**Heated magnetic stirrer for laboratory benches**

**Who and why**
- School, university and quality-control laboratories heat and stir in one vessel for hours, often unattended.
- They want one bench unit: a heated plate that turns a loose magnetic bar in the liquid.

**Volume, cost and supply**
- 20,000 a year; factory cost under €80.
- We run assembly, electronics, sheet metal and machine shops. Regular suppliers cover plastics, rubber, castings, forgings, powder metal, technical ceramics, glass, springs, extrusions, films, coatings and catalogue parts.

**Targets**
- At most 250 mm wide, 380 mm deep, 120 mm high and 6 kg.
- Takes vessels up to 150 mm across the base; vessel, bath and contents up to 15 kg.
- Plate reaches 450 °C. A cold splash on the hot plate must not crack it.
- Stirs from 150 to 1,300 rpm at a held speed.
- Draws at most 1,200 W, so that two units share a circuit.
- Housing and controls stay below 60 °C in a 25 °C room.
- At least 30 mm free between the heat and speed controls, for gloved fingers.

**Environment**
- Acid, alkali and solvent splashes; wiped with detergent or alcohol.
- A white working surface, to show colour changes in the liquid.

**Safety**
- 230 V, IEC 61010-1 and -2-010, IP21.
- One failed temperature control must not leave the plate overheating. After a trip, heat returns only when the mains has been switched off and on.

**Must fit**
- IEC 60320 C13 cord.
- 12 mm support rod with an M10 foot.
- DIN 12878 contact or electronic thermometer.

The designer's answer:

**What the plate has to do**

A 180 mm square at 450 °C radiates about 0.9 × 5.67e-8 × (723⁴ − 298⁴) × 0.0324 = 440 W, and loses some 140 W to the air. With about 25 W leaking downward, holding that temperature takes 605 W. A 1,000 W heater leaves power for warming up and stays under the 1,200 W limit.

Three demands compete under the plate. The magnet wants to be close to the bar, the heater wants insulation below it, and a 15 kg load has to pass through both.

**Plate and heater: every millimetre costs torque**

An aluminium plate would spread heat well. But it softens in an overheating fault, corrodes under acid, and drags on a turning magnetic field. C410 ceramic resists both heat and acid, but expands enough to crack under a cold splash. I choose a white glass-ceramic top that expands less than half as much, pressed as an upturned tray. It is 4 mm thick over the heater, and its skirt sheds drips.

A tubular heating element about 6.5 mm thick would add 5 mm between magnet and bar. A 0.05 mm FeCrAl foil between mica sheets makes a heater only 1.55 mm thick. Its track is 3 mm wide and 5.7 m long: 1.4e-6 × 5.7 / 0.15e-6 = 53 ohms, so 230² / 53 = 998 W. Hot ceramic conducts, so mica lies on both sides of the foil, and a second sheet parts it from the temperature probes.

**Getting the magnet up to the bar**

Electromagnet coils under the plate would avoid moving parts, but their windings would sit next to the heat. A belt drive would need a second set of bearings. A shaded-pole motor directly below the plate needs neither, and it is the cheap choice for the cost target. A Hall sensor closes the speed loop.

The magnet is a ferrite ring, 60 mm across and 10 mm thick, on an iron back. The steel tray under the insulation has a 12 mm dome over it. The magnet's top is then 17.5 mm below the working face, with 1.5 mm of running room. Under a flat tray floor it would lie 12 mm lower. The tray is 304 stainless, which is non-magnetic, so the field passes and the shaft needs no seal.

**Holding a hot, brittle top**

Screws through the glass-ceramic would crack it, as the steel below expands far more. Two strips of 301 spring steel, 0.5 mm thick, press on sloping ledges outside the skirt and draw the top down instead. I estimate 250 N in all, still to be tested.

The load runs from top to heater, soft mat, insulating pad, tray, four spacers, the heat shield and the housing's posts, then through the base to the feet. Leaving out the 97 mm hollow over the dome, the pad carries (150 + 250) / 23,200 = 0.017 MPa, which is little even for microporous board.

**Keeping heat out of the housing**

The pad is 19 mm of microporous board, 7 mm over the dome. Fibre board would cost less, but pass about twice the heat. Water ruins microporous board, so the top's skirt hangs over it all round. Below the tray come 6.5 mm of air, a 0.8 mm stainless shield and 11.7 mm of air down to the housing deck. A fan on the lower end of the motor shaft draws air through the base while the unit stirs.

**Controls in front of the plate**

Controls in the wall below the plate would give the smallest footprint. But that wall runs from about 30 mm to the deck at 58 mm, too low for a 33 mm knob in a 45 mm scale. I put them on a panel sloping 31° in front, away from the heat. The knobs are 75 mm apart, which leaves 42 mm between them.

**Two temperature probes**

One thermocouple ends 8 mm from the plate's centre, under the vessel, and serves control. The other ends 86 mm out, beyond the 75 mm radius of the largest centred vessel, where the plate stays bare and hottest. It is to feed a trip that drops a relay in series with the heater triac and holds it off until the mains is interrupted.

**Spills and fingers**

Raised collars surround the shaft and lead holes in the deck. The shield's lips lead drips off, and a hood stands over the inlet. The base vents are 3.5 mm wide at the sides and 2 mm under the fan, against a 12 mm test finger.

**Processes at 20,000 a year**

- **Housing:** it needs more than 25 posts and bosses, a sloping panel, and a path for the triac's heat. Folded sheet would need most of those added one by one. Die-cast A380 forms them together, with draft, 2.5 mm walls and side slides; threads are tapped afterwards.
- **Base, knobs, fan:** injection moulded, with draft and with vents open along the pull.
- **Tray, shield, retainers, terminals:** pressed from sheet. The tray's holes are pierced after drawing.
- **Foil, micas, window, insulating sheet, warning label:** blanked or die cut, the label after printing. Webs in the mica stay above 3 mm.
- **Mat and overlay:** laser cut; the laser also engraves the scales.
- **Pad:** faced and routed, with all pockets on one side. Microporous board crumbles easily, so the 4 mm web between the slots for leads and probes is still to be tried.
- **Top:** pressed from molten glass, then turned into glass-ceramic in a furnace.
- **Lead bush, magnet:** pressed and fired. The magnet's bore is ground so that it runs true.
- **Magnet carrier:** sintered, with a reamed bore.
- **Control and power boards:** FR4, etched, fitted with their parts and soldered.

Motor, switch, inlet, thermometer socket, thermocouples, potentiometers, spacers and feet are catalogue parts, the motor with its shaft cut to order.

**Assembly**

1. Fit warning label, overlay and window, switch, inlet and socket to the housing.
2. Screw in the motor, set the magnet and carrier on its shaft, and lay on the shield.
3. Build the hot top upside down: heater, probes, mat, pad, bush, tray, retainers.
4. Lower it on to the posts and screw it down from inside.
5. Fit the control board, insulating sheet, power board, wiring and earths, then the fan and its clip.
6. Close the base with five screws; add feet, knobs and the thermometer's bridging plug.

**Check against the brief**

- **Size:** met. About 223 mm wide over the rocker, 343 mm deep with the bridging plug, 105 mm high, against 250, 380 and 120 mm.
- **Mass:** met. The brief allows 6 kg and the specification 5 kg; I estimate 3.6 kg.
- **150 mm vessel:** met. The flat is 174 mm after the edge radius.
- **15 kg:** to be tested. The top is specified for 180 N.
- **450 °C:** to be tested. The power is enough. With a skirt 300 K cooler than the face, the glass-ceramic sees at most 90,000 × 1e-6 × 300 = 27 MPa, against roughly 100 MPa of strength. C410 would see up to 70,000 × 2.5e-6 × 300 = 53 MPa, against roughly 60.
- **Cold splash:** to be tested, on scratched tops too, since scratches weaken them. A chilled skin sees about 90,000 × 1e-6 × 430 / 0.75 = 52 MPa, against roughly 100 MPa of strength. In C410 it would see 70,000 × 2.5e-6 × 430 / 0.75 = 100 MPa, against roughly 60.
- **Speed:** to be tested. The drive is specified to 1,500 rpm.
- **Hours unattended:** not shown. The motor's bearings and winding need a long run under a plate at full heat.
- **Power:** met at 230 V. The 998 W heater, 15 W motor and electronics draw about 1,020 W, against 1,200 W.
- **Housing below 60 °C:** to be tested. With the stirrer at rest, some 50 W through fibre board would bring the housing near 70 °C. The microporous pad about halves that heat and puts the housing near 25 + 45 / 2 = 48 °C.
- **Space between knobs:** met, 42 mm against 30 mm.
- **Chemicals and cleaning:** not met for solvents, and still to be tested on glass-ceramic, paint, overlay and label. Solvents such as acetone attack the ABS knobs, PC-ABS base and PC window. Before release these must change, for instance to PBT for knobs and base, and glass for the window. The white surface is met.
- **Overheating trip, IEC 61010, IP21:** to be tested. The firmware is still to be written.
- **Cord, rod, thermometer:** met by a C14 inlet, an M10 thread 16 mm deep and a DIN 12878 socket.
- **€80:** not costed. The shaded-pole motor, the single casting and the catalogue parts serve it.

One hazard remains. At 3.6 kg the unit can slide when the thermometer plug is pulled with one hand, and take a hot vessel with it. A yellow label on the deck above the socket therefore warns: pull the plug only with the plate cold and empty, and hold the housing. A label doesn't stop the slide, so the hazard stays open. Either the socket moves to a short lead, to be parted between two hands, or the buyer must be asked whether the warning is enough.

design.py (build123d, millimetres) builds the pieces and their assembly, and ends with product, the parts list, where each made piece names the folder of its shop programs. Its other words: bodies: what moves as one, the first standing still; joins: how the copies of a body hold; joints: a tree, each at 0 in the pose drawn; holds_by: the pair that keeps a setting, or hand, or load; loose: taken away before the rest moves; flexible: thin and springy; stops: copies that meet at the end of a range; followers: pushed along until they touch; springs: their two ends; order: each copy with the way it comes from, and how far; show: about six seconds of the product at work; carries: the load of its use; yearly: how many are made in a year; spec: the ratings, loads, sizes and flows of such a product; harnesses: wires and cables with their ends, holds and runs, cut to length. Part 1 of 2:

FILE: design.py
"""Magnetic hotplate stirrer with a 180 mm ceramic top."""
from functools import cache
from math import cos, radians, sin, tan

from build123d import *

# Housing
DRAFT, EDGE_R, CORNER_R = 2, 3, 9
WALL = 2.5
HALF_W, WIDEST_Y, PLAN_Z, BOW_R, SIDE_TAPER, REAR_Y, REAR_R = 110, -90, 31, 620, 1.2, 120, 15
DECK_Z, DECK_Y, GUTTER_R, POD_BACK = 58, -106, 4.5, 35
SEAM = (20, 33, 1400)  # y and z of the arch's crown, and its radius
SLOPE, PANEL_Y, PANEL_Z, PANEL_L, RIM, RIM_H, BEVEL = 31, -137.5, 70.5, 78, 5.5, 1.2, 35
NOSE_Y, NOSE_Z, NOSE_R, CHIN_LEAN = -206, 15, 320, 30
NOSE_LEAN = 15
ROD_AT, ROD_BOSS_D, ROD_Z, ROD_WAIST_Z, ROD_NECK_Z, ROD_FOOT_Z, ROD_THREAD = (95.5, 113), 20, 66, 56, 48, 40, 16
POSTS, POST_D, POST_CAP = [(x, y) for x in (-75, 75) for y in (-56, 56)], 14, 3
WELL_D, SHAFT_HOLE, DUCT_AT, DUCT_D, DUCT_Z = 34, 18, (0, 68), 23, 75
CEILING, BOSS_Z, BOARD_Z = DECK_Z - WALL, 44, 48
BASE_SCREWS = [(x, y) for x in (-80, 80) for y in (-90, 74)]
NOSE_SCREW, NOSE_BOSS_Z, NOSE_FLOOR_Z = (0, -192), 22, 11
MOTOR_SCREWS, EARTH_AT, EARTH_SLEEVE_L = [(-24, 0), (24, 0)], (48, 80), 15
TIES, MOUNT_H, MOUNT_T, MOUNT_EAR = [(-35, 90, 90), (-98.5, 15, 180), (-98.5, -65, 0), (46, 25, 180), (46, -70, 0)], 5, 1.5, 9
TIE_SCREWS = [(x - MOUNT_EAR * sin(radians(turn)), y + MOUNT_EAR * cos(radians(turn))) for x, y, turn in TIES]
M4_THREAD, M4_DRILL, M3_THREAD, M3_DRILL = 9, 11, 5.5, 7
INLET_X, INLET_Z, INLET_W, INLET_H = 22, 38, 27.5, 31  # IEC 60320 C14 with fuse drawer
INLET_Y, INLET_FLANGE, INLET_T, INLET_SCREWS = 122, 44, 2.5, [(-18, 0), (18, 0)]
HOOD_W, HOOD_L, HOOD_Z, HOOD_H = 53, 11, 56, 4.5
SOCKET_X, SOCKET_Z, SOCKET_D, SOCKET_FLAT, SOCKET_PLAY = 66, 41.5, 18, 8, 0.4  # DIN 12878 thermometer socket
DIN_GROOVE, DIN_SHELL = (13.8, 11.8), (13.4, 12.4)  # IEC 60130-9 circular connector
LABEL_AT, LABEL_W, LABEL_L, LABEL_T = (67, 109.5), 30, 10, 0.2  # on the deck above the thermometer socket
SWITCH_ANGLE, SWITCH_Z, SWITCH_W, SWITCH_H, ROCK = -5, 44, 13, 19.2, 20
SWITCH_TABS, INLET_TABS, PLUG_IN = [(x, y, -21) for y in (5, -5) for x in (-3.5, 3.5)], [(-8, -6, -27), (8, -6, -27), (0, 7, -27)], 9

# Inside the bought mains switch: depths count from the rocker's pivot
POLES, PIVOT_D, PIVOT_L, SWITCH_PLAY = [(-3, 0), (3, 0)], 2, 11.8, 0.1
GUIDE_W, GUIDE_DEPTH, PLUNGER_D = 4.2, 8, 3
SPRING_WIRE, SPRING_L, SPRING_DEPTH = 0.35, 6, 4.5
CONTACT_W, CONTACT_T, CONTACT_H, SWITCH_DEPTH = 2.4, 0.8, 5.8, 14
CREST_DEPTH, CREST_R, CREST_SLOPE, BLADE_END = 9.8, 1.2, 25, 1.3
RIDGE_DEPTH = CREST_DEPTH + CREST_R - CREST_R / cos(radians(CREST_SLOPE))  # where the blade's two flanks would meet
TIP_DEPTH = (RIDGE_DEPTH * cos(radians(CREST_SLOPE)) - PLUNGER_D / 2) / cos(radians(CREST_SLOPE + ROCK / 2))
PLUNGER_LIFT = TIP_DEPTH + PLUNGER_D / 2 - CREST_DEPTH
CONTACT_Y = TIP_DEPTH * sin(radians(ROCK / 2)) + PLUNGER_D / 2
OFF_STOP_Y = -GUIDE_DEPTH * sin(radians(ROCK / 2)) - GUIDE_W / 2 * cos(radians(ROCK / 2))

# Base
SHELF = (15, 20.5, 2000)
TUB_W, TUB_FRONT, TUB_REAR, TUB_R, FOOT_H = 184, -178, 108, 14, 3
VENTS, VENT_PITCH, VENT_W = 17, 7.5, 3.5
FLOOR_SLOT_W, FLOOR_SLOT_PITCH = 2, 5.5  # narrow, as in the bottom of a fire enclosure
FEET = [(x, y) for x in (-78.5, 78.5) for y in (-161, 91)]

# Panel: x, and v up the slope from the overlay's upper edge
OVERLAY_SIDE, OVERLAY_T = [(101.5, 0), (99, -35), (94, -64)], 0.5
KNOBS, KNOB_D, KNOB_GAP, KNOB_H, KNOB_WALL = [(-23.5, -47.5), (51.5, -47.5)], 33, 3, 8, 2
COLLAR_D, COLLAR_H, KNOB_HOLE, SCALE_R = 37.5, 2.4, 10, 22
DRIP_LIP_D, DRIP_LIP_H, KNOB_PLAY, RIB_BITE, LEAD_IN = 13, 3, 0.1, 0.15, 0.4
TICKS, TICK_GAP, SCALE_W, POINTER = (250, 180, 135, 90, 45, 0, -50), 3, 1, 130
DISPLAY_AT, DIGIT_W, DIGIT_H, DIGIT_PITCH, LAMP_AT, LAMP_D = (-23, -15), 10, 13, 10.7, (-43, -10.5), 4
DIGITS = [(DISPLAY_AT[0] + k * DIGIT_PITCH, DISPLAY_AT[1]) for k in (-1, 0, 1)]
WINDOW_AT, WINDOW_W, WINDOW_H, WINDOW_T, WINDOW_LAP = (-26.5, -15), 48, 22, 1, 2.6
POT_SHAFT, POT_FLAT, POT_L, POT_LUGS, POT_PINS = 6, 4.5, 20, [(-0.5, -4.4), (-0.5, 4.4)], (-7.5, 2.5)  # 6 mm flatted shaft
MID_SCALE = (TICKS[0] + TICKS[-1]) / 2
POTS = [Pos(*place) * Rot(0, 0, MID_SCALE) for place in KNOBS]  # their terminals point at the gap in the scale

# Boards
PCB_T, CONTROL_N, DIGIT_T, INSULATOR_T, LUG_T, WASHER_T = 1.6, -11, 9.5, 0.5, 0.8, 0.5
CONTROL_BOX, CONTROL_SCREWS = (-62, -60, 79, -2), [(-56, -9), (-45, -54), (73, -9), (73, -54)]
POWER_BOX, POWER_SCREWS = (-93, -80, -33, 64), [(x, y) for x in (-88, -38) for y in (-75, 59)]
TRIAC_AT, TRIAC_Z, TRIAC_TAB, TRIAC_REACH, TRIAC_PITCH = (-65, 76), BOARD_Z - PCB_T, 1.3, 17.5, 5.08  # TO-220 with its legs spread
TRIAC_LEGS = [(TRIAC_AT[0] + k * TRIAC_PITCH, TRIAC_AT[1] - TRIAC_REACH) for k in (1, 0, -1)]

# Hot top
TOP_Z, SKIRT_Z, TOP_W, TOP_R, FLARE, TOP_EDGE_R, TOP_T = 105, 78.5, 199, 20, 15, 7, 4
LEDGE_L, LEDGE_FOOT, LEDGE_Z, LEDGE_LEAN, LEDGE_SLOPE = 121, 100, 97, 9, 35
CLIP_L, CLIP_GAP, CLIP_LIP = 148, 1.7, 2.1
CLIP_T, CLIP_R, CLIP_IN, CLIP_PRELOAD, CLIP_SCREW_X, CLIP_SCREW_Y, CLIP_NOTCH = 0.5, 3, 78, 8, 83, 35, 9
TRAY_T, TRAY_W, TRAY_R, TRAY_H, DRAW_R, DOME_D, DOME_H, DOME_SLOPE = 1.5, 184, 15, 8.5, 5, 66, 12, 40
PAN_Z = SKIRT_Z - 1.5  # the rim hangs clear of the retainers, so that the top bears on the heater
TRAY_Z, SPACER_L = PAN_Z + TRAY_T, 8
SHIELD_T, SHIELD_W, SHIELD_R, LIP_ROOT, LIP_TIP, LIP_L, LIP_ANGLE, LIP_R = 0.8, 191, 20, 150, 137, 6, 30, 1
SHIELD_Z = TRAY_Z - SPACER_L - SHIELD_T
WELL_MOAT, DUCT_MOAT = 64, 40  # what runs over the shield drops to the deck here, outside the collars
CAP_Z = SHIELD_Z - POST_CAP
TRAY_EARTH = (*POSTS[-1], CAP_Z - EARTH_SLEEVE_L)  # the last post's screw is longer, and takes the tray's earth wire
MICA_W, MICA_R, MICA_T, FOIL_Z = 173.5, 8, 0.5, 100.5
FOIL_T, TRACK, LEGS, LEG_PITCH, FOIL_Y, COLD_END = 0.05, 3, 36, 4.5, (-79, 57, 74, 79), 10  # 5.7 m of FeCrAl make 53 ohms
MAT_W, MAT_R, MAT_TOP, MAT_T = 179, 10, FOIL_Z - 2 * MICA_T, 2
PAD_W, PAD_R, PAD_TOP = 175, 11, MAT_TOP - MAT_T
PAD_FLOOR_D, PAD_SLOT, PAD_NOTCH, PAD_POCKET = 73, 6, 10, 4.2
BUSH_D, BUSH_HEAD, BUSH_TOP, BUSH_FOOT = 22, 25, 82.5, 53
TAB_W, TAB_T, TAB_Z, TERMINAL_W, TERMINAL_FOOT, TERMINAL_R = 4.8, 0.5, 45, 7, 8, 0.6  # DIN 46244 tab
SHOULDER_Z = BUSH_TOP + 0.5
LEAD_X, LEAD_Y, SENSOR_X, SENSOR_Y = 5.5, DUCT_AT[1] + 4, 4, DUCT_AT[1] - 6
LEADS, SENSORS = [(-LEAD_X, LEAD_Y), (LEAD_X, LEAD_Y)], [(-SENSOR_X, SENSOR_Y), (SENSOR_X, SENSOR_Y)]
PROBE_D, PROBE_SLOT, PROBE_L, PROBE_TURNS = MAT_T, 3, 55, (0, 90)  # the control tip lies under the vessel, the safety tip in a corner that stays bare
PROBES = [Pos(*place) * Rot(0, 0, turn) for place, turn in zip(SENSORS, PROBE_TURNS)]

# Drive
JOURNAL_D, SHAFT_D, SHAFT_FLAT, MOTOR_GRIP = 6, 5, 2, 18
MAGNET_Z, MAGNET_D, MAGNET_BORE, MAGNET_H = 77.5, 60, 25, 10  # about 15 N mm on an 80 mm bar
BACK_T, SPIGOT_D, SPIGOT_H, HUB_D, HUB_L, SET_SCREW_Z, SET_SCREW_L = 3, 24.9, 3, 14, 6, 72.3, 5
FAN_Z, FAN_D, FAN_H, FAN_GRIP, BLADES = 9, 56, 7.5, 0.1, 7
E_CLIP_D, E_CLIP_T = 3.2, 0.6  # DIN 6799

STAND, HANG = (Align.CENTER, Align.CENTER, Align.MIN), (Align.CENTER, Align.CENTER, Align.MAX)
up = lambda z: Plane.XY.offset(z)
slant = lambda angle: tan(radians(angle))
tilted = lambda origin, angle: Plane(origin, (1, 0, 0), (0, -sin(radians(angle)), cos(radians(angle))))
PANEL = tilted((0, PANEL_Y, PANEL_Z), SLOPE)
on_panel = lambda x, v, n=0: PANEL.from_local_coords((x, v, n))
on_bow = lambda angle, inset: Vector(HALF_W - BOW_R, WIDEST_Y) + Vector(BOW_R - inset, 0).rotate(Axis.Z, angle)
lean_in = lambda z: (z - PLAN_Z) * slant(DRAFT)
SOCKET = Plane((SOCKET_X, REAR_Y - lean_in(SOCKET_Z), SOCKET_Z), (-1, 0, 0), (0, 1, slant(DRAFT)))
INLET = Plane((INLET_X, INLET_Y, INLET_Z), (-1, 0, 0), (0, 1, 0))
flank = on_bow(SWITCH_ANGLE, lean_in(SWITCH_Z))
SWITCH = Plane((-flank.X, flank.Y, SWITCH_Z), Vector(0, -1).rotate(Axis.Z, -SWITCH_ANGLE), Vector(-1, 0, slant(DRAFT)).rotate(Axis.Z, -SWITCH_ANGLE))
ROCKED = Plane(SWITCH.location * Rot(ROCK / 2, 0, 0))  # switched on


def cones(plane, places, d, length, taper=DRAFT, mode=Mode.ADD):
    """Drafted bosses or cored holes: d across on the plane, and wider along the length."""
    wide, narrow = d / 2 + abs(length) * slant(taper), d / 2
    with BuildPart() as pins, Locations(plane), Locations(*places):
        Cone(*((narrow, wide) if length > 0 else (wide, narrow)), abs(length), align=STAND if length > 0 else HANG)
    return pins.part


def plan(inset, z):
    """The outline of housing and base: bowed sides and round rear corners."""
    with BuildSketch(up(z)) as outline:
        with BuildLine():
            bow = ThreePointArc(*[on_bow(angle, inset) for angle in (-13, 0, SIDE_TAPER)])
            side = PolarLine(bow @ 1, REAR_Y - inset - (bow @ 1).Y, 90 + SIDE_TAPER, length_mode=LengthMode.VERTICAL)
            mirror(about=Plane.YZ)
            for end in (bow @ 0, side @ 1):
                Line(end, (-end.X, end.Y))
        make_face()
        fillet(outline.vertices().group_by(Axis.Y)[-1], REAR_R - inset)
    return outline.sketch


def nose(inset, lean):
    """All that lies behind the bowed front."""
    with BuildPart() as behind:
        with BuildSketch(tilted((0, NOSE_Y, NOSE_Z), lean)), Locations((0, NOSE_R)):
            Circle(NOSE_R - inset)
        extrude(amount=300, both=True)
    return behind.part


def below(y, z, radius):
    """All that lies under an arch."""
    with BuildPart() as under:
        with BuildSketch(Plane.YZ), Locations((y, z - radius)):
            Circle(radius)
        extrude(amount=200, both=True)
    return under.part


@cache
def hull(inset):
    """The housing's outer body, or the room in it behind a wall of this thickness."""
    toe, peak = (on_panel(0, v, 0 if inset else RIM_H) for v in (-120, RIM))
    drop = (DECK_Y - peak.Y - (peak.Z - DECK_Z) * slant(POD_BACK)) / (slant(POD_BACK) + slant(3))
    with BuildPart() as body:
        extrude(plan(inset + lean_in(0), 0), amount=80, dir=(0, 0, 1), taper=DRAFT)
        with BuildSketch(Plane.YZ) as side:
            Polygon((toe.Y, -20), (140, -20), (140, DECK_Z), (DECK_Y, DECK_Z), (DECK_Y - drop * slant(3), DECK_Z - drop), (peak.Y, peak.Z), (toe.Y, toe.Z), align=None)
            fillet(side.vertices().sort_by_distance((DECK_Y, DECK_Z - drop, 0))[0], GUTTER_R)
            if inset:
                offset(amount=-inset, kind=Kind.INTERSECTION)
        extrude(amount=120, both=True, mode=Mode.INTERSECT)
        add(nose(0.8 * inset, -DRAFT if inset else NOSE_LEAN), mode=Mode.INTERSECT)
        tops = lambda: [e for f in body.faces().filter_by(GeomType.PLANE) if f.normal_at().Z > 0.8 for e in f.edges()]
        fillet([e for e in body.edges() if e not in tops() and abs(e.center().X) > 90 and e.center().Y < DECK_Y + 5 and e.center().Z > 1], CORNER_R - inset)
        fillet(tops(), EDGE_R - inset / 2)
    return body.part


def overlay_outline(grow):
    side = [(x + grow, v + grow * k) for (x, v), k in zip(OVERLAY_SIDE, (1, 0, -1))]
    with BuildSketch() as outline:
        with BuildLine():
            right, left = ThreePointArc(*side), ThreePointArc(*[(-x, v) for x, v in side])
            Line(right @ 0, left @ 0)
            ThreePointArc(right @ 1, (0, -PANEL_L - grow), left @ 1)
        make_face()
        fillet(outline.vertices(), 4.5 + grow)
    return outline.sketch


def panel_opening(grow):
    """An upright prism through the panel, larger than the window by this much all round."""
    with BuildPart() as prism:
        with BuildSketch(Plane(on_panel(*WINDOW_AT, -WINDOW_T) - Vector(0, 0, 10))):
            RectangleRounded(WINDOW_W + 2 * grow, (WINDOW_H + 2 * grow) * cos(radians(SLOPE)), 2)
        extrude(amount=18, taper=1.5)
    return prism.part


def wall_openings():
    """The opening behind the window, the notch for the inlet, and the holes for switch and socket, with room for the coat."""
    with BuildPart() as notch:
        with BuildSketch(up(25)), Locations((INLET_X, REAR_Y)):
            Rectangle(INLET_W + 1.6, 14)
        extrude(amount=INLET_Z + INLET_H / 2 + 0.3 - 25, taper=1)
    with BuildPart() as switch:
        with BuildSketch(Plane(SWITCH.origin - Vector(2, -0.1, 0.1), (0, -1, 0), (-1, 0, 0))):
            RectangleRounded(SWITCH_W + 0.7, SWITCH_H + 0.6, 0.5)
        extrude(amount=-7, taper=2)
    with BuildPart() as socket:
        with BuildSketch(Plane(SOCKET.origin, INLET.x_dir, INLET.z_dir).offset(-WALL - 1)):
            add(flatted(SOCKET_D + SOCKET_PLAY, SOCKET_FLAT + SOCKET_PLAY / 2))
        extrude(amount=WALL + 2, taper=-DRAFT)
    return panel_opening(-WINDOW_LAP), notch.part, switch.part, socket.part


@cache
def casting():
    """The housing as it leaves the die."""
    m4_bosses = BASE_SCREWS + MOTOR_SCREWS + [EARTH_AT]
    with BuildPart() as housing:
        add(hull(0))
        add(cones(up(SHIELD_Z), POSTS, POST_D, DECK_Z - SHIELD_Z, 3))
        add(cones(up(SHIELD_Z), [(0, 0)], WELL_D, DECK_Z - SHIELD_Z, 3))
        add(cones(up(DUCT_Z), [DUCT_AT], DUCT_D + 2 * WALL, DECK_Z - DUCT_Z, 3))
        fillet([e for e in housing.edges(Select.ALL).filter_by(GeomType.CIRCLE) if e.is_closed and abs(e.center().Z - DECK_Z) < 0.01], 2)
        # An upright land for the inlet, under a hood that dams the deck and leads spills past it
        with BuildSketch(INLET.offset(-4)):
            Rectangle(INLET_FLANGE + 5, 2 * (HOOD_Z + 1 - INLET_Z))
        extrude(amount=4, taper=10)
        with BuildSketch(up(HOOD_Z)), Locations((INLET_X, INLET_Y - 1.5)):
            RectangleRounded(HOOD_W, HOOD_L, 2.5)
        extrude(amount=HOOD_H, taper=15)
        add(hull(WALL), mode=Mode.SUBTRACT)
        add(below(*SEAM), mode=Mode.SUBTRACT)
        # Rod boss
        with BuildSketch(Plane((*ROD_AT, 0), (0, 1, 0), (1, 0, 0))) as boss:
            r = ROD_BOSS_D / 2
            Polygon((0, ROD_FOOT_Z), (r - 5, ROD_FOOT_Z), (r - 0.35, ROD_NECK_Z), (r, ROD_WAIST_Z), (r - 0.35, ROD_Z), (0, ROD_Z), align=None)
            fillet(boss.vertices().sort_by_distance((r, ROD_Z, 0))[0], 1)
        revolve(axis=Axis((*ROD_AT, 0), (0, 0, 1)))
        add(cones(up(ROD_Z - ROD_THREAD - 5), [ROD_AT], 6.5, ROD_THREAD + 5), mode=Mode.SUBTRACT)
        # Posts and collars, cored from below
        add(cones(up(CAP_Z), POSTS, 9.5, -13, 3), mode=Mode.SUBTRACT)
        add(cones(up(SHIELD_Z), POSTS, 4.5, -4, 4), mode=Mode.SUBTRACT)
        add(cones(up(SHIELD_Z - WALL), [(0, 0)], WELL_D - 2 * WALL, -13, 3), mode=Mode.SUBTRACT)
        add(cones(up(DUCT_Z), [DUCT_AT], DUCT_D, BUSH_FOOT - DUCT_Z, 3), mode=Mode.SUBTRACT)
        # Panel: the overlay's seat, and under each knob a collar with a lip that keeps drips from the shaft
        with BuildPart(mode=Mode.SUBTRACT) as seat:
            with BuildSketch(PANEL):
                add(overlay_outline(0.3 + 1.5))
            extrude(amount=3)
            chamfer(seat.faces().sort_by(Axis(PANEL.origin, PANEL.z_dir))[0].edges(), 1.5)
        add(cones(PANEL.offset(COLLAR_H), KNOBS, COLLAR_D - 2 * COLLAR_H * slant(BEVEL), -COLLAR_H, BEVEL))
        add(cones(PANEL.offset(COLLAR_H + DRIP_LIP_H), KNOBS, DRIP_LIP_D, -DRIP_LIP_H, BEVEL))
        add(cones(PANEL, KNOBS, COLLAR_D - 10, -3, BEVEL), mode=Mode.SUBTRACT)
        add(list(wall_openings()), mode=Mode.SUBTRACT)
        with BuildPart(mode=Mode.SUBTRACT):  # the window's seat
            add(panel_opening(1.2))
            split(bisect_by=PANEL.offset(-WINDOW_T))
        # Bosses
        add(cones(up(BOSS_Z), m4_bosses, 8, CEILING - BOSS_Z, 3))
        add(cones(up(BOSS_Z + 7), m4_bosses, 2.7, -7), mode=Mode.SUBTRACT)
        add(cones(up(BOARD_Z), POWER_SCREWS + TIE_SCREWS, 6, CEILING - BOARD_Z, 3))
        with BuildSketch(up(TRIAC_Z)), Locations((TRIAC_AT[0], TRIAC_AT[1] - 3.5)):  # left bare: the housing is the heater triac's sink
            SlotOverall(15, 7, rotation=90)
        extrude(amount=CEILING - TRIAC_Z, taper=-3)
        with BuildPart():
            for x, v in CONTROL_SCREWS:
                with BuildSketch(Plane(on_panel(x, v, CONTROL_N) - Vector(0, 1.5, 4))):
                    SlotOverall(8, 5.6, rotation=90)
                extrude(amount=20, taper=-DRAFT)
            split(bisect_by=PANEL.offset(CONTROL_N))
            add(cones(up(NOSE_BOSS_Z), [NOSE_SCREW], 8, 20, 3))
            add(cones(up(NOSE_BOSS_Z + 7), [NOSE_SCREW], 2.7, -7), mode=Mode.SUBTRACT)
            split(bisect_by=PANEL.offset(-WALL), keep=Keep.BOTTOM)
    return housing.part


def tapped_holes():
    """The housing's threads: place, way in, size, length of thread and depth of drill."""
    return [*[(Vector(*p, BOSS_Z), Vector(0, 0, 1), 4, M4_THREAD, M4_DRILL) for p in BASE_SCREWS + MOTOR_SCREWS + [EARTH_AT]],
            (Vector(*NOSE_SCREW, NOSE_BOSS_Z), Vector(0, 0, 1), 4, M4_THREAD, M4_DRILL),
            *[(Vector(*p, BOARD_Z), Vector(0, 0, 1), 3, M3_THREAD, M3_DRILL) for p in POWER_SCREWS + TIE_SCREWS],
            (Vector(*TRIAC_AT, TRIAC_Z), Vector(0, 0, 1), 3, M3_THREAD, M3_DRILL),
            *[(INLET.from_local_coords(p), -INLET.z_dir, 3, M3_THREAD + 1, M3_DRILL + 1) for p in INLET_SCREWS],
            *[(on_panel(*p, CONTROL_N), PANEL.z_dir, 3, M3_THREAD, M3_DRILL) for p in CONTROL_SCREWS],
            (Vector(*ROD_AT, ROD_Z), Vector(0, 0, -1), 10, ROD_THREAD, ROD_THREAD + 5)]


TAP_DRILL = {3: 2.5, 4: 3.3, 10: 8.5}


def make_housing():
    with BuildPart() as housing:
        add(casting())
        for at, way, size, thread, depth in tapped_holes():
            with Locations(Plane(at, z_dir=way)):
                Cylinder(size / 2, thread, align=STAND, mode=Mode.SUBTRACT)
                Cylinder(TAP_DRILL[size] / 2, depth, align=STAND, mode=Mode.SUBTRACT)
        with Locations(up(SHIELD_Z)):
            Hole(SHAFT_HOLE / 2, 5)
        with Locations(PANEL.offset(COLLAR_H)), Locations(*KNOBS):
            Hole(KNOB_HOLE / 2, DRIP_LIP_H + 1)
    return housing.part


@cache
def tub(inset):
    """The base's outer body, or the room in it: a band that follows the housing, on a narrower tub."""
    with BuildPart() as body:
        extrude(plan(inset, SEAM[1] + 1), amount=SEAM[1] + 1, dir=(0, 0, -1), taper=DRAFT - 0.5)
        add(nose(inset, CHIN_LEAN), mode=Mode.INTERSECT)
        fillet([e for e in body.edges() if abs(e.center().X) > 90 and e.center().Y < DECK_Y and 1 < e.center().Z < SEAM[1]], CORNER_R - inset)
        add(below(SHELF[0], SHELF[1] + inset, SHELF[2] + inset), mode=Mode.SUBTRACT)
        fillet(body.faces().sort_by_distance((0, 0, 0))[0].edges(), max(EDGE_R - inset, 1))
        with BuildPart():
            with BuildSketch(up(SEAM[1] - 5)), Locations((0, (TUB_FRONT + TUB_REAR) / 2)):
                RectangleRounded(TUB_W - 2 * inset, TUB_REAR - TUB_FRONT - 2 * inset, TUB_R - inset)
            lower = extrude(amount=FOOT_H + inset + 5 - SEAM[1], taper=DRAFT)
            fillet(lower.faces().sort_by(Axis.Z)[0].edges(), max(EDGE_R - inset, 1))
    return body.part


def base_openings():
    """Vents in both sides and under the fan, and the lower part of the inlet's notch."""
    with BuildPart() as vents:
        with BuildSketch(up(FOOT_H - 1)):
            with GridLocations(TUB_W - 2, VENT_PITCH, 2, VENTS):
                Rectangle(7, VENT_W)
            with GridLocations(0, FLOOR_SLOT_PITCH, 1, 9):
                SlotOverall(44, FLOOR_SLOT_W)
        extrude(amount=SHELF[1] + WALL - 1, taper=0.8)
    with BuildPart() as notch:
        with BuildSketch(up(SEAM[1])), Locations((INLET_X, REAR_Y)):
            Rectangle(INLET_W + 0.6, 14)
        extrude(amount=INLET_Z - INLET_H / 2 - 0.1 - SEAM[1], taper=1)
    return vents.part, notch.part


PILLARS = [(BASE_SCREWS, BOSS_Z, FOOT_H + 1), ([NOSE_SCREW], NOSE_BOSS_Z, NOSE_FLOOR_Z)]


def make_base():
    with BuildPart() as base:
        add(tub(0))
        add(tub(WALL), mode=Mode.SUBTRACT)
        add(below(*SEAM), mode=Mode.INTERSECT)
        add(list(base_openings()), mode=Mode.SUBTRACT)
        # Screw pillars, each with a socket for its boss
        for places, z, floor in PILLARS:
            add(cones(up(z + 2), places, 13, floor - z - 2, 1))
            add(cones(up(z), places, 8.5, 2, 10), mode=Mode.SUBTRACT)
            add(cones(up(z - WALL), places, 9, WALL - z, 1), mode=Mode.SUBTRACT)
            add(cones(up(z), places, 4.5, -3), mode=Mode.SUBTRACT)
    return base.part


LEDGE_X = LEDGE_FOOT - (LEDGE_Z - SKIRT_Z) * slant(LEDGE_LEAN)
up_ledge = lambda length: (LEDGE_X - length * cos(radians(LEDGE_SLOPE)), LEDGE_Z + length * sin(radians(LEDGE_SLOPE)))
CLIP_KNEE = up_ledge(-CLIP_GAP)
CLIP_X = CLIP_KNEE[0] + (CLIP_KNEE[1] - PAN_Z) * slant(LEDGE_LEAN)


def make_top():
    with BuildPart() as top:
        with BuildSketch(up(SKIRT_Z)):
            RectangleRounded(TOP_W, TOP_W, TOP_R)
        extrude(amount=TOP_Z - SKIRT_Z, taper=FLARE)
        fillet(top.faces().sort_by(Axis.Z)[-1].edges(), TOP_EDGE_R)
        fillet(top.faces().sort_by(Axis.Z)[0].edges(), 1.2)
        for plane in (Plane.XZ, Plane.YZ):
            with BuildSketch(plane) as ledge:
                Polygon((0, SKIRT_Z), (LEDGE_FOOT, SKIRT_Z), up_ledge(0), up_ledge(6), (0, LEDGE_Z), align=None)
                fillet(ledge.vertices().sort_by(Axis.X)[-2:], 1.2)
                mirror(about=Plane.YZ)
            extrude(amount=LEDGE_L / 2, both=True)
        with BuildPart(mode=Mode.SUBTRACT) as hollow:
            with BuildSketch(up(SKIRT_Z)):
                RectangleRounded(TOP_W - 2 * TOP_T, TOP_W - 2 * TOP_T, TOP_R - TOP_T)
            extrude(amount=FOIL_Z + FOIL_T + MICA_T - SKIRT_Z, taper=FLARE)
            fillet(hollow.faces().sort_by(Axis.Z)[-1].edges(), TOP_EDGE_R - TOP_T)
    return top.part


def make_retainer():
    """Only its lip touches the top: it springs inward on the ledge's slope, and so draws the top down, on a stack up to 0.9 thin or thick."""
    with BuildPart() as retainer:
        with BuildSketch(Plane.XZ):
            with BuildLine():
                FilletPolyline((CLIP_IN, PAN_Z), (CLIP_X, PAN_Z), CLIP_KNEE, up_ledge(CLIP_LIP), radius=CLIP_R)
                offset(amount=CLIP_T, side=Side.RIGHT)
            make_face()
        extrude(amount=CLIP_L / 2, both=True)
        with Locations((CLIP_SCREW_X, 0, PAN_Z)), GridLocations(0, 2 * CLIP_SCREW_Y, 1, 2):
            Hole(1.7, 1)
        with Locations(up(PAN_Z)), Locations(*POSTS[2:]):  # its foot is notched round two spacers
            Hole(CLIP_NOTCH / 2, 1)
    return retainer.part


CLIP_SCREWS = [(x, y) for x in (-CLIP_SCREW_X, CLIP_SCREW_X) for y in (-CLIP_SCREW_Y, CLIP_SCREW_Y)]
TRAY_HOLES = [(7.1, POSTS), (4.2, CLIP_SCREWS), (DUCT_D, [DUCT_AT])]
SHIELD_HOLES = [(WELL_MOAT, [(0, 0)]), (4.5, POSTS), (DUCT_MOAT, [DUCT_AT])]


def pan(inset, height):
    """What fills the tray up to this height: from its underside, or from its inner face."""
    with BuildPart() as body:
        with BuildSketch(up(PAN_Z + inset)):
            RectangleRounded(TRAY_W - 2 * inset, TRAY_W - 2 * inset, TRAY_R - inset)
        extrude(amount=height - inset)
        add(cones(up(PAN_Z + DOME_H + inset), [(0, 0)], DOME_D + 2 * inset * slant(DOME_SLOPE / 2), -DOME_H - 1, 90 - DOME_SLOPE), mode=Mode.SUBTRACT)
        fillet(body.edges().filter_by_position(Axis.Z, PAN_Z + DOME_H + inset - 0.1, PAN_Z + DOME_H + inset + 0.1), DRAW_R + inset)
        fillet(body.edges().group_by(Axis.Z)[0], DRAW_R - inset)
    return body.part


def make_tray():
    with BuildPart() as tray:
        add(pan(0, DOME_H + 5))
        add(pan(TRAY_T, DOME_H + 5), mode=Mode.SUBTRACT)
        with BuildSketch(up(PAN_Z + TRAY_H)):
            Rectangle(2 * TRAY_W, 2 * TRAY_W)
            Circle(DOME_D, mode=Mode.SUBTRACT)
        extrude(amount=DOME_H, mode=Mode.SUBTRACT)
        for d, places in TRAY_HOLES:
            with Locations(up(TRAY_Z)), Locations(*places):
                Hole(d / 2)
    return tray.part


def make_shield():
    edge = Axis((0, -SHIELD_W / 2, -LIP_R), (1, 0, 0))
    with BuildPart() as lip:
        with BuildSketch(Plane.XZ.offset(SHIELD_W / 2)):
            Rectangle(LIP_ROOT, SHIELD_T, align=(Align.CENTER, Align.MIN))
        revolve(axis=edge, revolution_arc=LIP_ANGLE)
        with BuildSketch(tilted(Vertex(0, -SHIELD_W / 2, 0).rotate(edge, LIP_ANGLE).center(), LIP_ANGLE)):
            Polygon((-LIP_ROOT / 2, 0), (-LIP_TIP / 2, -LIP_L), (LIP_TIP / 2, -LIP_L), (LIP_ROOT / 2, 0), align=None)
        extrude(amount=SHIELD_T)
    with BuildPart() as shield:
        with BuildSketch():
            RectangleRounded(SHIELD_W, SHIELD_W, SHIELD_R)
            for d, places in SHIELD_HOLES:
                with Locations(*places):
                    Circle(d / 2, mode=Mode.SUBTRACT)
        extrude(amount=SHIELD_T)
        with PolarLocations(0, 4):
            add(lip.part)
    return shield.part


FOOT_WINDOW, LEG_WINDOW = (TERMINAL_W + 0.6, TERMINAL_FOOT + 1, 0.5), (TERMINAL_W + 0.6, 3.2, 0.5)
MAT_WINDOW, MAT_WINDOW_AT = (21, 16, 2), (0, SENSOR_Y + 4)


def make_upper_mica():
    with BuildPart() as mica:
        with BuildSketch():
            RectangleRounded(MICA_W, MICA_W, MICA_R)
        extrude(amount=MICA_T)
    return mica.part


def make_lower_mica():
    """The terminals' feet lie in its two windows."""
    with BuildPart() as mica:
        add(make_upper_mica())
        with BuildSketch(), Locations(*LEADS), Locations((0, TERMINAL_FOOT / 2)):
            RectangleRounded(*FOOT_WINDOW)
        extrude(amount=MICA_T, mode=Mode.SUBTRACT)
    return mica.part


def make_guard_mica():
    """The second layer between the mains and the sensors. It shuts the terminals' feet in."""
    with BuildPart() as mica:
        add(make_upper_mica())
        with BuildSketch(), Locations(*LEADS):
            RectangleRounded(*LEG_WINDOW)
        extrude(amount=MICA_T, mode=Mode.SUBTRACT)
    return mica.part


def make_sensor_mat():
    """A soft layer that spreads the pad's push over the whole heater. It gives 0.2, so that the pad bears on the sensors in its slots."""
    with BuildPart() as mat:
        with BuildSketch():
            RectangleRounded(MAT_W, MAT_W, MAT_R)
            with Locations(MAT_WINDOW_AT):
                RectangleRounded(*MAT_WINDOW, mode=Mode.SUBTRACT)
            with Locations(*PROBES):
                SlotCenterPoint((0, -PROBE_L / 2), (0, 0), PROBE_SLOT, mode=Mode.SUBTRACT)
        extrude(amount=MAT_T)
    return mat.part


PAD_SLOTS = [(LEAD_X + 1.5, LEAD_Y), (SENSOR_X, SENSOR_Y)]
BUSH_POCKET = BUSH_HEAD + 1


def make_pad():
    """It bears on the tray's floor and dome alike, keys the bush's flange, and clears the retainers' nuts."""
    with BuildPart() as pad:
        with BuildSketch(up(TRAY_Z)):
            RectangleRounded(PAD_W, PAD_W, PAD_R)
            for x, y in PAD_SLOTS:
                SlotCenterPoint((0, y), (x, y), PAD_SLOT, mode=Mode.SUBTRACT)
        extrude(amount=PAD_TOP - TRAY_Z)
        add(cones(up(TRAY_Z + DOME_H), [(0, 0)], PAD_FLOOR_D, -DOME_H, 45), mode=Mode.SUBTRACT)
        with BuildSketch(up(TRAY_Z)):
            with Locations(DUCT_AT):
                RectangleRounded(BUSH_POCKET, BUSH_POCKET, PAD_SLOT / 2)
            with GridLocations(2 * CLIP_SCREW_X + PAD_NOTCH, 2 * CLIP_SCREW_Y, 2, 2):
                SlotCenterToCenter(PAD_NOTCH, PAD_NOTCH)
        extrude(amount=PAD_POCKET, mode=Mode.SUBTRACT)
    return pad.part


def make_window():
    with BuildPart() as window:
        with BuildSketch():
            RectangleRounded(WINDOW_W, WINDOW_H, 2)
        extrude(amount=WINDOW_T)
    return window.part


def foil_track():
    """The heating track's middle line, from one terminal round the meander to the other."""
    front, short, long, rear = FOIL_Y
    xs = [(k - (LEGS - 1) / 2) * LEG_PITCH for k in range(LEGS)]
    track = [(-LEAD_X, rear), (xs[0], rear)]
    for k, (a, b) in enumerate(zip(xs, xs[1:])):
        y = front if k % 2 == 0 else short if abs(a + b) < 6 * LEG_PITCH else long
        track += [(a, y), (b, y)]
    return track + [(xs[-1], rear), (LEAD_X, rear)]


COLD_ENDS = [(side * (LEAD_X + (COLD_END - TERMINAL_W) / 2), FOIL_Y[-1] + (TRACK - COLD_END) / 2) for side in (-1, 1)]


def make_foil():
    """The track ends in two wide, cool lands, to which the terminals are spot-welded."""
    track = foil_track()
    with BuildPart() as foil:
        with BuildSketch():
            for (x0, y0), (x1, y1) in zip(track, track[1:]):
                with Locations(((x0 + x1) / 2, (y0 + y1) / 2)):
                    Rectangle(abs(x1 - x0) + TRACK, abs(y1 - y0) + TRACK)
            with Locations(*COLD_ENDS):
                Rectangle(COLD_END, COLD_END)
        extrude(amount=FOIL_T)
    return foil.part


def terminal_outline(top):
    """A tab with a pointed tip, and shoulders that pass a pull on the lead to the bush."""
    side = [(TAB_W / 2 - 0.8, TAB_Z), (TAB_W / 2, TAB_Z + 0.8), (TAB_W / 2, SHOULDER_Z), (TERMINAL_W / 2, SHOULDER_Z), (TERMINAL_W / 2, top)]
    return side + [(-x, z) for x, z in side[::-1]]


def make_terminal():
    with BuildPart() as terminal:
        with BuildSketch(Plane.YZ):
            with BuildLine():
                FilletPolyline((TERMINAL_FOOT, FOIL_Z - TAB_T), (TAB_T / 2, FOIL_Z - TAB_T), (TAB_T / 2, TAB_Z), radius=TERMINAL_R)
                offset(amount=TAB_T, side=Side.RIGHT)
            make_face()
        extrude(amount=TERMINAL_W, both=True)
        with BuildSketch(Plane.XZ):
            Polygon(*terminal_outline(TOP_Z), align=None)
        extrude(amount=2 * TERMINAL_FOOT, both=True, mode=Mode.INTERSECT)
    return terminal.part


def make_lead_bush():
    with BuildPart() as bush:
        with BuildSketch(up(TRAY_Z)), Locations(DUCT_AT):
            RectangleRounded(BUSH_HEAD, BUSH_HEAD, 4)
        extrude(amount=BUSH_TOP - TRAY_Z)
        with Locations((*DUCT_AT, BUSH_TOP)):
            Cylinder(BUSH_D / 2, BUSH_TOP - BUSH_FOOT, align=HANG)
        chamfer(bush.edges().group_by(Axis.Z)[0], 0.5)
        with BuildSketch(up(BUSH_TOP)):
            with Locations(*SENSORS):
                Circle(1.8)
            with Locations(*LEADS):
                SlotOverall(TAB_W + 0.8, 1.5)
        extrude(amount=BUSH_FOOT - BUSH_TOP, mode=Mode.SUBTRACT)
    return bush.part


def carrier_blank():
    """The iron back that closes the magnet's flux, the spigot that centres the magnet, and the hub."""
    with BuildPart() as blank:
        with Locations(up(MAGNET_Z)):
            Cylinder(MAGNET_D / 2, BACK_T, align=HANG)
            Cylinder(SPIGOT_D / 2, SPIGOT_H, align=STAND)
            Cylinder(HUB_D / 2, BACK_T + HUB_L, align=HANG)
        fillet([level.sort_by(SortBy.RADIUS)[0] for level in blank.edges().filter_by(GeomType.CIRCLE).group_by(Axis.Z)[1:3]], 0.5)
    return blank.part


def make_carrier():
    """Its hub stands on the shaft's shoulder, which sets the magnet's height."""
    with BuildPart() as carrier:
        add(carrier_blank())
        with Locations(up(MAGNET_Z + SPIGOT_H)):
            Hole(SHAFT_D / 2 + 0.015, SPIGOT_H + BACK_T + HUB_L)
        with Locations(Plane.YZ), Locations((0, SET_SCREW_Z)):
            Cylinder(1.5, HUB_D, align=STAND, mode=Mode.SUBTRACT)
    return carrier.part


def make_magnet(stock=0):
    """A ring magnetised through its thickness, one half north up and the other south. Its bore is ground, so that it runs true."""
    with BuildPart() as magnet:
        Cylinder(MAGNET_D / 2, MAGNET_H, align=STAND)
        Hole(MAGNET_BORE / 2 - stock)
        chamfer(magnet.edges().filter_by(GeomType.CIRCLE), 0.6)
    return magnet.part


def flatted(d, flat_at):
    """The section of a shaft with a flat toward +x."""
    with BuildSketch() as section:
        Circle(d / 2)
        split(bisect_by=Plane.YZ.offset(flat_at), keep=Keep.BOTTOM)
    return section.sketch


def make_fan():
    with BuildPart() as fan:
        with BuildSketch(up(FAN_H)):
            with PolarLocations(FAN_D / 4 + 1.5, BLADES):
                Rectangle(FAN_D / 2 - 3, 1.5)
        extrude(amount=-FAN_H, taper=1)
        add(cones(Plane.XY, [(0, 0)], 8.6, FAN_H, 1))
        add(cones(up(FAN_H - 1.5), [(0, 0)], FAN_D / 2, 1.5))
        extrude(flatted(SHAFT_D - FAN_GRIP, SHAFT_FLAT - FAN_GRIP / 2), amount=FAN_H, mode=Mode.SUBTRACT)
    return fan.part


def make_knob():
    """Its pointer lies toward -x. Three crush ribs in its bore press the shaft against the flat; mouth and ribs have a lead-in."""
    with BuildPart() as knob:
        Cone(KNOB_D / 2, KNOB_D / 2 - KNOB_H * slant(3), KNOB_H, align=STAND)
        fillet(knob.edges().group_by(Axis.Z)[-1], 0.8)
        with BuildSketch(up(KNOB_H - 1)), Locations((1.5 - KNOB_D / 4, 0)):
            SlotOverall(KNOB_D / 2 + 1, 2.2)
        extrude(amount=2.2, taper=5)
        add(cones(up(KNOB_H - KNOB_WALL), [(0, 0)], KNOB_D - 2 * KNOB_WALL - 0.6, KNOB_WALL - KNOB_H, 3), mode=Mode.SUBTRACT)
        extrude(flatted(POT_SHAFT + 2.4, POT_FLAT - POT_SHAFT / 2 + 1.2), amount=KNOB_H - KNOB_WALL, taper=-0.6)
        with BuildSketch():
            add(flatted(POT_SHAFT + KNOB_PLAY, POT_FLAT - POT_SHAFT / 2))
            with PolarLocations(POT_SHAFT / 2 + 0.5 - RIB_BITE, 3, 120, 120, endpoint=True):
                Circle(0.5, mode=Mode.SUBTRACT)
        extrude(amount=KNOB_H - KNOB_WALL, mode=Mode.SUBTRACT)
        extrude(flatted(POT_SHAFT + 2 * LEAD_IN, POT_FLAT - POT_SHAFT / 2 + LEAD_IN), amount=2, taper=20, mode=Mode.SUBTRACT)
    return knob.part


SCALE_ARCS = [(a - TICK_GAP, b + TICK_GAP) for a, b in zip(TICKS, TICKS[1:])]


def make_overlay():
    with BuildPart() as overlay:
        with BuildSketch():
            add(overlay_outline(0))
            with Locations(*KNOBS):
                Circle(COLLAR_D / 2 + 0.3, mode=Mode.SUBTRACT)
            with Locations(DISPLAY_AT):
                Rectangle(3 * DIGIT_W, DIGIT_H, mode=Mode.SUBTRACT)
            with Locations(LAMP_AT):
                Circle(LAMP_D / 2, mode=Mode.SUBTRACT)
        extrude(amount=OVERLAY_T)
        with BuildSketch(up(OVERLAY_T)):
            for start, end in SCALE_ARCS:
                with BuildLine(mode=Mode.PRIVATE):
                    arc = CenterArc((0, 0), SCALE_R, end, start - end)
                with Locations(*KNOBS):
                    SlotArc(arc, SCALE_W)
        extrude(amount=-0.3, mode=Mode.SUBTRACT)
    return overlay.part


def board(box, screws):
    x0, y0, x1, y1 = box
    with BuildPart() as bare:
        with BuildSketch():
            with Locations(((x0 + x1) / 2, (y0 + y1) / 2)):
                Rectangle(x1 - x0, y1 - y0)
            with Locations(*screws):
                Circle(1.6, mode=Mode.SUBTRACT)
        extrude(amount=PCB_T)
    return bare.part


def make_control_board():
    with BuildPart() as bare:
        add(board(CONTROL_BOX, CONTROL_SCREWS))
        with Locations(*POTS), Locations(*POT_LUGS):
            Hole(1)
    return bare.part


def make_power_board():
    """It hangs with its parts downward, turned about its own x axis."""
    x0, y0, x1, y1 = POWER_BOX
    with BuildPart() as bare:
        add(board((x0, -y1, x1, -y0), [(x, -y) for x, y in POWER_SCREWS]))
        with Locations(*[(x, -y) for x, y in TRIAC_LEGS]):
            Hole(0.55)
    return bare.part


def insulator_outline():
    """The power board's outline, notched round the four bosses."""
    (x0, y0, x1, y1), n = POWER_BOX, 10
    return [(x0 + n, y0), (x1 - n, y0), (x1 - n, y0 + n), (x1, y0 + n), (x1, y1 - n), (x1 - n, y1 - n), (x1 - n, y1), (x0 + n, y1), (x0 + n, y1 - n), (x0, y1 - n), (x0, y0 + n), (x0 + n, y0 + n)]


POST_ACCESS = 9.5  # the left post screws pass through it


def make_insulator():
    with BuildPart() as sheet:
        with BuildSketch() as outline:
            Polygon(*insulator_outline(), align=None)
            fillet(outline.vertices(), 2)
            with Locations(*POSTS[:2]):
                Circle(POST_ACCESS / 2, mode=Mode.SUBTRACT)
        extrude(amount=INSULATOR_T)
    return sheet.part


def make_warning_label():
    with BuildPart() as label:
        with BuildSketch():
            RectangleRounded(LABEL_W, LABEL_L, 1.5)
        extrude(amount=LABEL_T)
    return label.part


# Bought parts


def make_motor():
    """A C-frame stator with its coil, two bearing brackets and speed sensor; z = 0 is its mounting face."""
    with BuildPart() as motor:
        with Locations((0, -12, -1.5)):
            Box(61, 64, MOTOR_GRIP - 3, align=HANG)
        with Locations((0, -37, -MOTOR_GRIP / 2)):
            Box(36, 28, 30)
        with BuildSketch():
            SlotCenterToCenter(48, 13)
        extrude(amount=-MOTOR_GRIP)
        with Locations((0, 0, -MOTOR_GRIP / 2)):
            Box(34, 16, MOTOR_GRIP + 10)
            Cylinder(8, MOTOR_GRIP + 16)
        with Locations((0, 13, -1.5)):
            Box(12, 10, 5, align=STAND)
        with Locations(*MOTOR_SCREWS):
            Hole(2.25, 30)
        Cylinder(JOURNAL_D / 2 + 0.03, 80, mode=Mode.SUBTRACT)
    return motor.part


def make_motor_shaft():
    """It has a shoulder and a flat at each end, and a groove for the fan's clip."""
    groove, high = FAN_Z - BOSS_Z, MAGNET_Z + SPIGOT_H - BOSS_Z
    with BuildPart() as shaft:
        with Locations((0, 0, groove - 1.8)):
            Cylinder(SHAFT_D / 2, high - groove + 1.8, align=STAND)
        with Locations((0, 0, groove + FAN_H)):
            Cylinder(JOURNAL_D / 2, MAGNET_Z - BACK_T - HUB_L - FAN_Z - FAN_H, align=STAND)
        with Locations((0, 0, 8.6), (0, 0, -MOTOR_GRIP - 8.6)):
            Cylinder(4.5, 1)
        with Locations((SHAFT_FLAT + 1, 0, groove + FAN_H), (SHAFT_FLAT + 1, 0, high)):
            Box(2, SHAFT_D, SPIGOT_H + BACK_T + HUB_L, align=HANG, mode=Mode.SUBTRACT)
        with BuildSketch(up(groove)):
            Circle(SHAFT_D)
            Circle(E_CLIP_D / 2, mode=Mode.SUBTRACT)
        extrude(amount=-E_CLIP_T - 0.05, mode=Mode.SUBTRACT)
    return shaft.part


def make_thermocouple():
    with BuildPart() as probe:
        with BuildLine(Plane.YZ):
            FilletPolyline((0, BUSH_FOOT - 2), (0, MAT_TOP - PROBE_D / 2), (-PROBE_L, MAT_TOP - PROBE_D / 2), radius=3)
        with BuildSketch(up(BUSH_FOOT - 2)):
            Circle(PROBE_D / 2)
        sweep()
        with Locations((0, 0, BUSH_FOOT - 2)):
            Cylinder(1.6, 14, align=STAND)
    return probe.part


def make_triac():
    """It lies on z = 0 with its hole at the origin, and its legs bent down into the board."""
    with BuildPart() as triac:
        with Locations((0, 5)):
            Box(10.2, 15.6, TRIAC_TAB, align=STAND)
        with Locations((0, 8.2)):
            Box(10.2, 9.2, 4.5, align=STAND)
        Hole(1.9)
        for k in (-1, 0, 1):
            root, knee = Vector(k * TRIAC_PITCH / 2, 12.5), Vector(k * TRIAC_PITCH, TRIAC_REACH)
            with BuildSketch(up(3)):
                SlotCenterPoint((root + knee) / 2, knee, 1.1)
            extrude(amount=-0.5)
            with Locations(knee + (0, 0, 3)):
                Cylinder(0.5, 5.6, align=HANG)
    return triac.part


def make_potentiometer():
    with BuildPart() as body:
        Box(11, 10, 6.8, align=STAND)
        with Locations((0, 0, 1)):
            Cylinder(POT_SHAFT / 2 + 0.05, 6, align=STAND, mode=Mode.SUBTRACT)
            Cylinder(4.05, 2.1, align=STAND, mode=Mode.SUBTRACT)
    return body.part


def make_potentiometer_shaft():
    with BuildPart() as shaft:
        with Locations((0, 0, 1.05)):
            Cylinder(4, 2, align=STAND)
            Cylinder(POT_SHAFT / 2, POT_L - 8.05, align=STAND)
        extrude(flatted(POT_SHAFT, POT_FLAT - POT_SHAFT / 2).moved(Pos(0, 0, POT_L)), amount=-7)
        chamfer(shaft.edges().group_by(Axis.Z)[-1], 0.4)
    return shaft.part


def make_digit():
    with BuildPart() as digit:
        Box(DIGIT_W, DIGIT_H, DIGIT_T, align=STAND)
        with BuildSketch(up(DIGIT_T)):
            with GridLocations(0, 4.6, 1, 3):
                SlotOverall(4, 0.9)
            with GridLocations(5.2, 4.6, 2, 2):
                SlotOverall(3.8, 0.9, rotation=90)
        extrude(amount=-0.3, mode=Mode.SUBTRACT)
    return digit.part

def make_switch():
    """Its sprung catches wedge behind walls of 2.4 to 3, and a barrier parts the poles. Each pole has a well, whose end wall stops the rocker at off."""
    with BuildPart() as body:
        Box(SWITCH_W + 2.5, SWITCH_H + 2.5, 2, align=STAND)
        Box(SWITCH_W - 0.2, SWITCH_H - 0.2, SWITCH_DEPTH, align=HANG)
        with BuildSketch(Plane.YZ):
            Polygon((0, -2.35), (SWITCH_H / 2 - 0.1, -2.35), (SWITCH_H / 2 + 0.8, -3), (SWITCH_H / 2 - 0.1, -8), (0, -8), align=None)
            mirror(about=Plane.YZ)
        extrude(amount=3, both=True)
        with Locations(*SWITCH_TABS):
            Box(0.8, 4.8, 7, align=STAND)
        Box(1, SWITCH_H - 2, 21, align=HANG)
        with Locations((0, 0, 2)):
            Box(SWITCH_W - 2.6, SWITCH_H - 2.2, 7.7, align=HANG, mode=Mode.SUBTRACT)
        with BuildSketch(), Locations(*POLES), Locations((0, OFF_STOP_Y)):
            Rectangle(GUIDE_W + 2 * SWITCH_PLAY, CONTACT_Y + CONTACT_T - OFF_STOP_Y, align=(Align.CENTER, Align.MIN))
        extrude(amount=2 - SWITCH_DEPTH, mode=Mode.SUBTRACT)
        with Locations(*POLES):
            add([make_contact_blade(), make_fixed_contact()], mode=Mode.SUBTRACT)
        with Locations(Plane.YZ):
            Cylinder((PIVOT_D + SWITCH_PLAY) / 2, PIVOT_L + 2 * SWITCH_PLAY, mode=Mode.SUBTRACT)
    return body.part


def make_rocker():
    """It turns on two pivots, and has a guide for each pole's spring and plunger."""
    with BuildPart() as rocker:
        with BuildSketch(Plane.YZ):
            Circle(8.3)
            Polygon((-9, -3), (9, -3), (9, 4.5), (0, 3), (-9, 4.5), align=None, mode=Mode.INTERSECT)
        extrude(amount=SWITCH_W / 2 - 1.4, both=True)
        with Locations(Plane.YZ):
            Cylinder(PIVOT_D / 2, PIVOT_L)
        with Locations(*POLES):
            Box(GUIDE_W, GUIDE_W, GUIDE_DEPTH, align=HANG)
            with Locations((0, 0, SPRING_L - SPRING_DEPTH)):
                Cylinder((PLUNGER_D + SWITCH_PLAY) / 2, SWITCH_DEPTH, align=HANG, mode=Mode.SUBTRACT)
    return rocker.part


def make_plunger():
    """The moving contact: it climbs the blade against its spring, and past the crest snaps down the other flank."""
    with BuildPart() as plunger:
        with Locations((0, 0, -TIP_DEPTH)):
            Cylinder(PLUNGER_D / 2, TIP_DEPTH - SPRING_DEPTH, align=STAND)
            Sphere(PLUNGER_D / 2)
    return plunger.part


def make_contact_blade():
    """The inner end of a load tab, coined to a crest under the pivot, and greased."""
    flanks = [(y, -RIDGE_DEPTH - abs(y) * slant(CREST_SLOPE)) for y in (OFF_STOP_Y, 0, BLADE_END)]
    with BuildPart() as blade:
        with BuildSketch(Plane.YZ):
            with BuildLine():
                FilletPolyline((OFF_STOP_Y, -SWITCH_DEPTH), *flanks, radius=CREST_R)
                offset(amount=CONTACT_T, side=Side.RIGHT)
            make_face()
        extrude(amount=CONTACT_W / 2, both=True)
    return blade.part


def make_fixed_contact():
    """The inner end of a supply tab. At on, the blade's flank wedges the plunger against it."""
    with BuildPart() as contact, Locations((0, CONTACT_Y + CONTACT_T / 2, -SWITCH_DEPTH)):
        Box(CONTACT_W, CONTACT_T, CONTACT_H, align=STAND)
    return contact.part


def make_inlet():
    """Two screws hold its flange flat on the housing's land."""
    with BuildPart() as inlet:
        with BuildSketch():
            RectangleRounded(INLET_FLANGE, INLET_H + 3, 4)
            with Locations(*INLET_SCREWS):
                Circle(1.7, mode=Mode.SUBTRACT)
        extrude(amount=INLET_T)
        Box(INLET_W, INLET_H, 19, align=HANG)
        with BuildSketch(up(INLET_T)), Locations((0, 5)):
            Polygon((-12.25, -8.3), (12.25, -8.3), (12.25, 3.5), (7.5, 8.3), (-7.5, 8.3), (-12.25, 3.5), align=None)
        extrude(amount=-17, mode=Mode.SUBTRACT)
        with BuildSketch(up(INLET_T)), Locations((0, -10)):
            Rectangle(25, 9)
            Rectangle(24, 8, mode=Mode.SUBTRACT)
        extrude(amount=-1, mode=Mode.SUBTRACT)
        for (x, y, length) in ((-7, 3, 12), (7, 3, 12), (0, 7, 15)):
            with Locations((x, y, INLET_T - 17)):
                Box(2, 4, length, align=STAND)
        with Locations(*INLET_TABS):
            Box(0.8, 4.8, 8, align=STAND)
    return inlet.part


def din_face(outside, inside):
    """The connector's shell with its key, and five pins on a circle of 7."""
    with BuildSketch() as face:
        Circle(outside / 2)
        Circle(inside / 2, mode=Mode.SUBTRACT)
        with Locations((0, 5.6)):
            Circle(0.6 + (outside - inside) / 4)
        with PolarLocations(3.5, 5, 150, 240, endpoint=True):
            Circle(0.75)
    return face.sketch


def make_socket():
    """A flat on its barrel keeps it from turning."""
    with BuildPart() as socket:
        Cylinder(SOCKET_D / 2 + 2, 1.5, align=STAND)
        extrude(flatted(SOCKET_D, SOCKET_FLAT), amount=-14)
        extrude(up(1.5) * din_face(*DIN_GROOVE), amount=-PLUG_IN, mode=Mode.SUBTRACT)
    return socket.part


def make_bridging_plug():
    """It links pins 3 and 5."""
    with BuildPart() as plug:
        Cylinder(8, 12, align=STAND)
        fillet(plug.edges().group_by(Axis.Z)[-1], 2)
        extrude(din_face(*DIN_SHELL), amount=1 - PLUG_IN)
    return plug.part


def ring(outside, bore, height, sides=0):
    with BuildPart() as part:
        with BuildSketch():
            RegularPolygon(outside / 2, sides, major_radius=False) if sides else Circle(outside / 2)
            Circle(bore / 2, mode=Mode.SUBTRACT)
        extrude(amount=height)
    return part.part


def make_clinch_nut():
    with BuildPart() as nut:
        Cylinder(3.15, 1.5, align=STAND)
        Cylinder(2.1, 0.9, align=HANG)
        Hole(1.5)
    return nut.part


def screw(d, length):
    head, height = {3: (5.6, 2.4), 4: (8, 3.1)}[d]
    with BuildPart() as part:
        Cylinder(head / 2, height, align=STAND)
        fillet(part.edges().group_by(Axis.Z)[-1], height / 2)
        Cylinder(d / 2, length, align=HANG)
        with Locations((0, 0, height)), PolarLocations(0, 2, angular_range=180):
            Box(d, d / 5, height / 2, align=HANG, mode=Mode.SUBTRACT)
    return part.part


def make_set_screw():
    with BuildPart() as part:
        Cylinder(1.5, SET_SCREW_L, align=HANG)
        with BuildSketch():
            RegularPolygon(0.75, 6, major_radius=False)
        extrude(amount=-2, mode=Mode.SUBTRACT)
    return part.part


def make_e_clip():
    with BuildPart() as clip:
        add(ring(7, E_CLIP_D, E_CLIP_T))
        Box(4, E_CLIP_D - 0.4, 2, align=(Align.MIN, Align.CENTER, Align.CENTER), mode=Mode.SUBTRACT)
    return clip.part


def make_tie_mount():
    with BuildPart() as mount:
        with BuildSketch():
            SlotCenterPoint((0, MOUNT_EAR / 2 - 1), (0, MOUNT_EAR), 7)
            with Locations((0, MOUNT_EAR)):
                Circle(1.6, mode=Mode.SUBTRACT)
        extrude(amount=-MOUNT_T)
        Box(4, 9, MOUNT_H, align=HANG)
        with Locations((0, 0, -MOUNT_T)):
            Box(4, 5, MOUNT_H - MOUNT_T - 1.2, align=HANG, mode=Mode.SUBTRACT)
    return mount.part


def make_foot():
    with BuildPart() as foot:
        Cone(8.4, 10, FOOT_H, align=HANG)
    return foot.part


if __name__ == "__main__":
    under = lambda place, z: Pos(*place, z) * Rot(180, 0, 0)
    dials = [PANEL.location * Pos(*place) * Rot(0, 0, POINTER - 180) for place in KNOBS]
    on_board = PANEL.offset(CONTROL_N).location
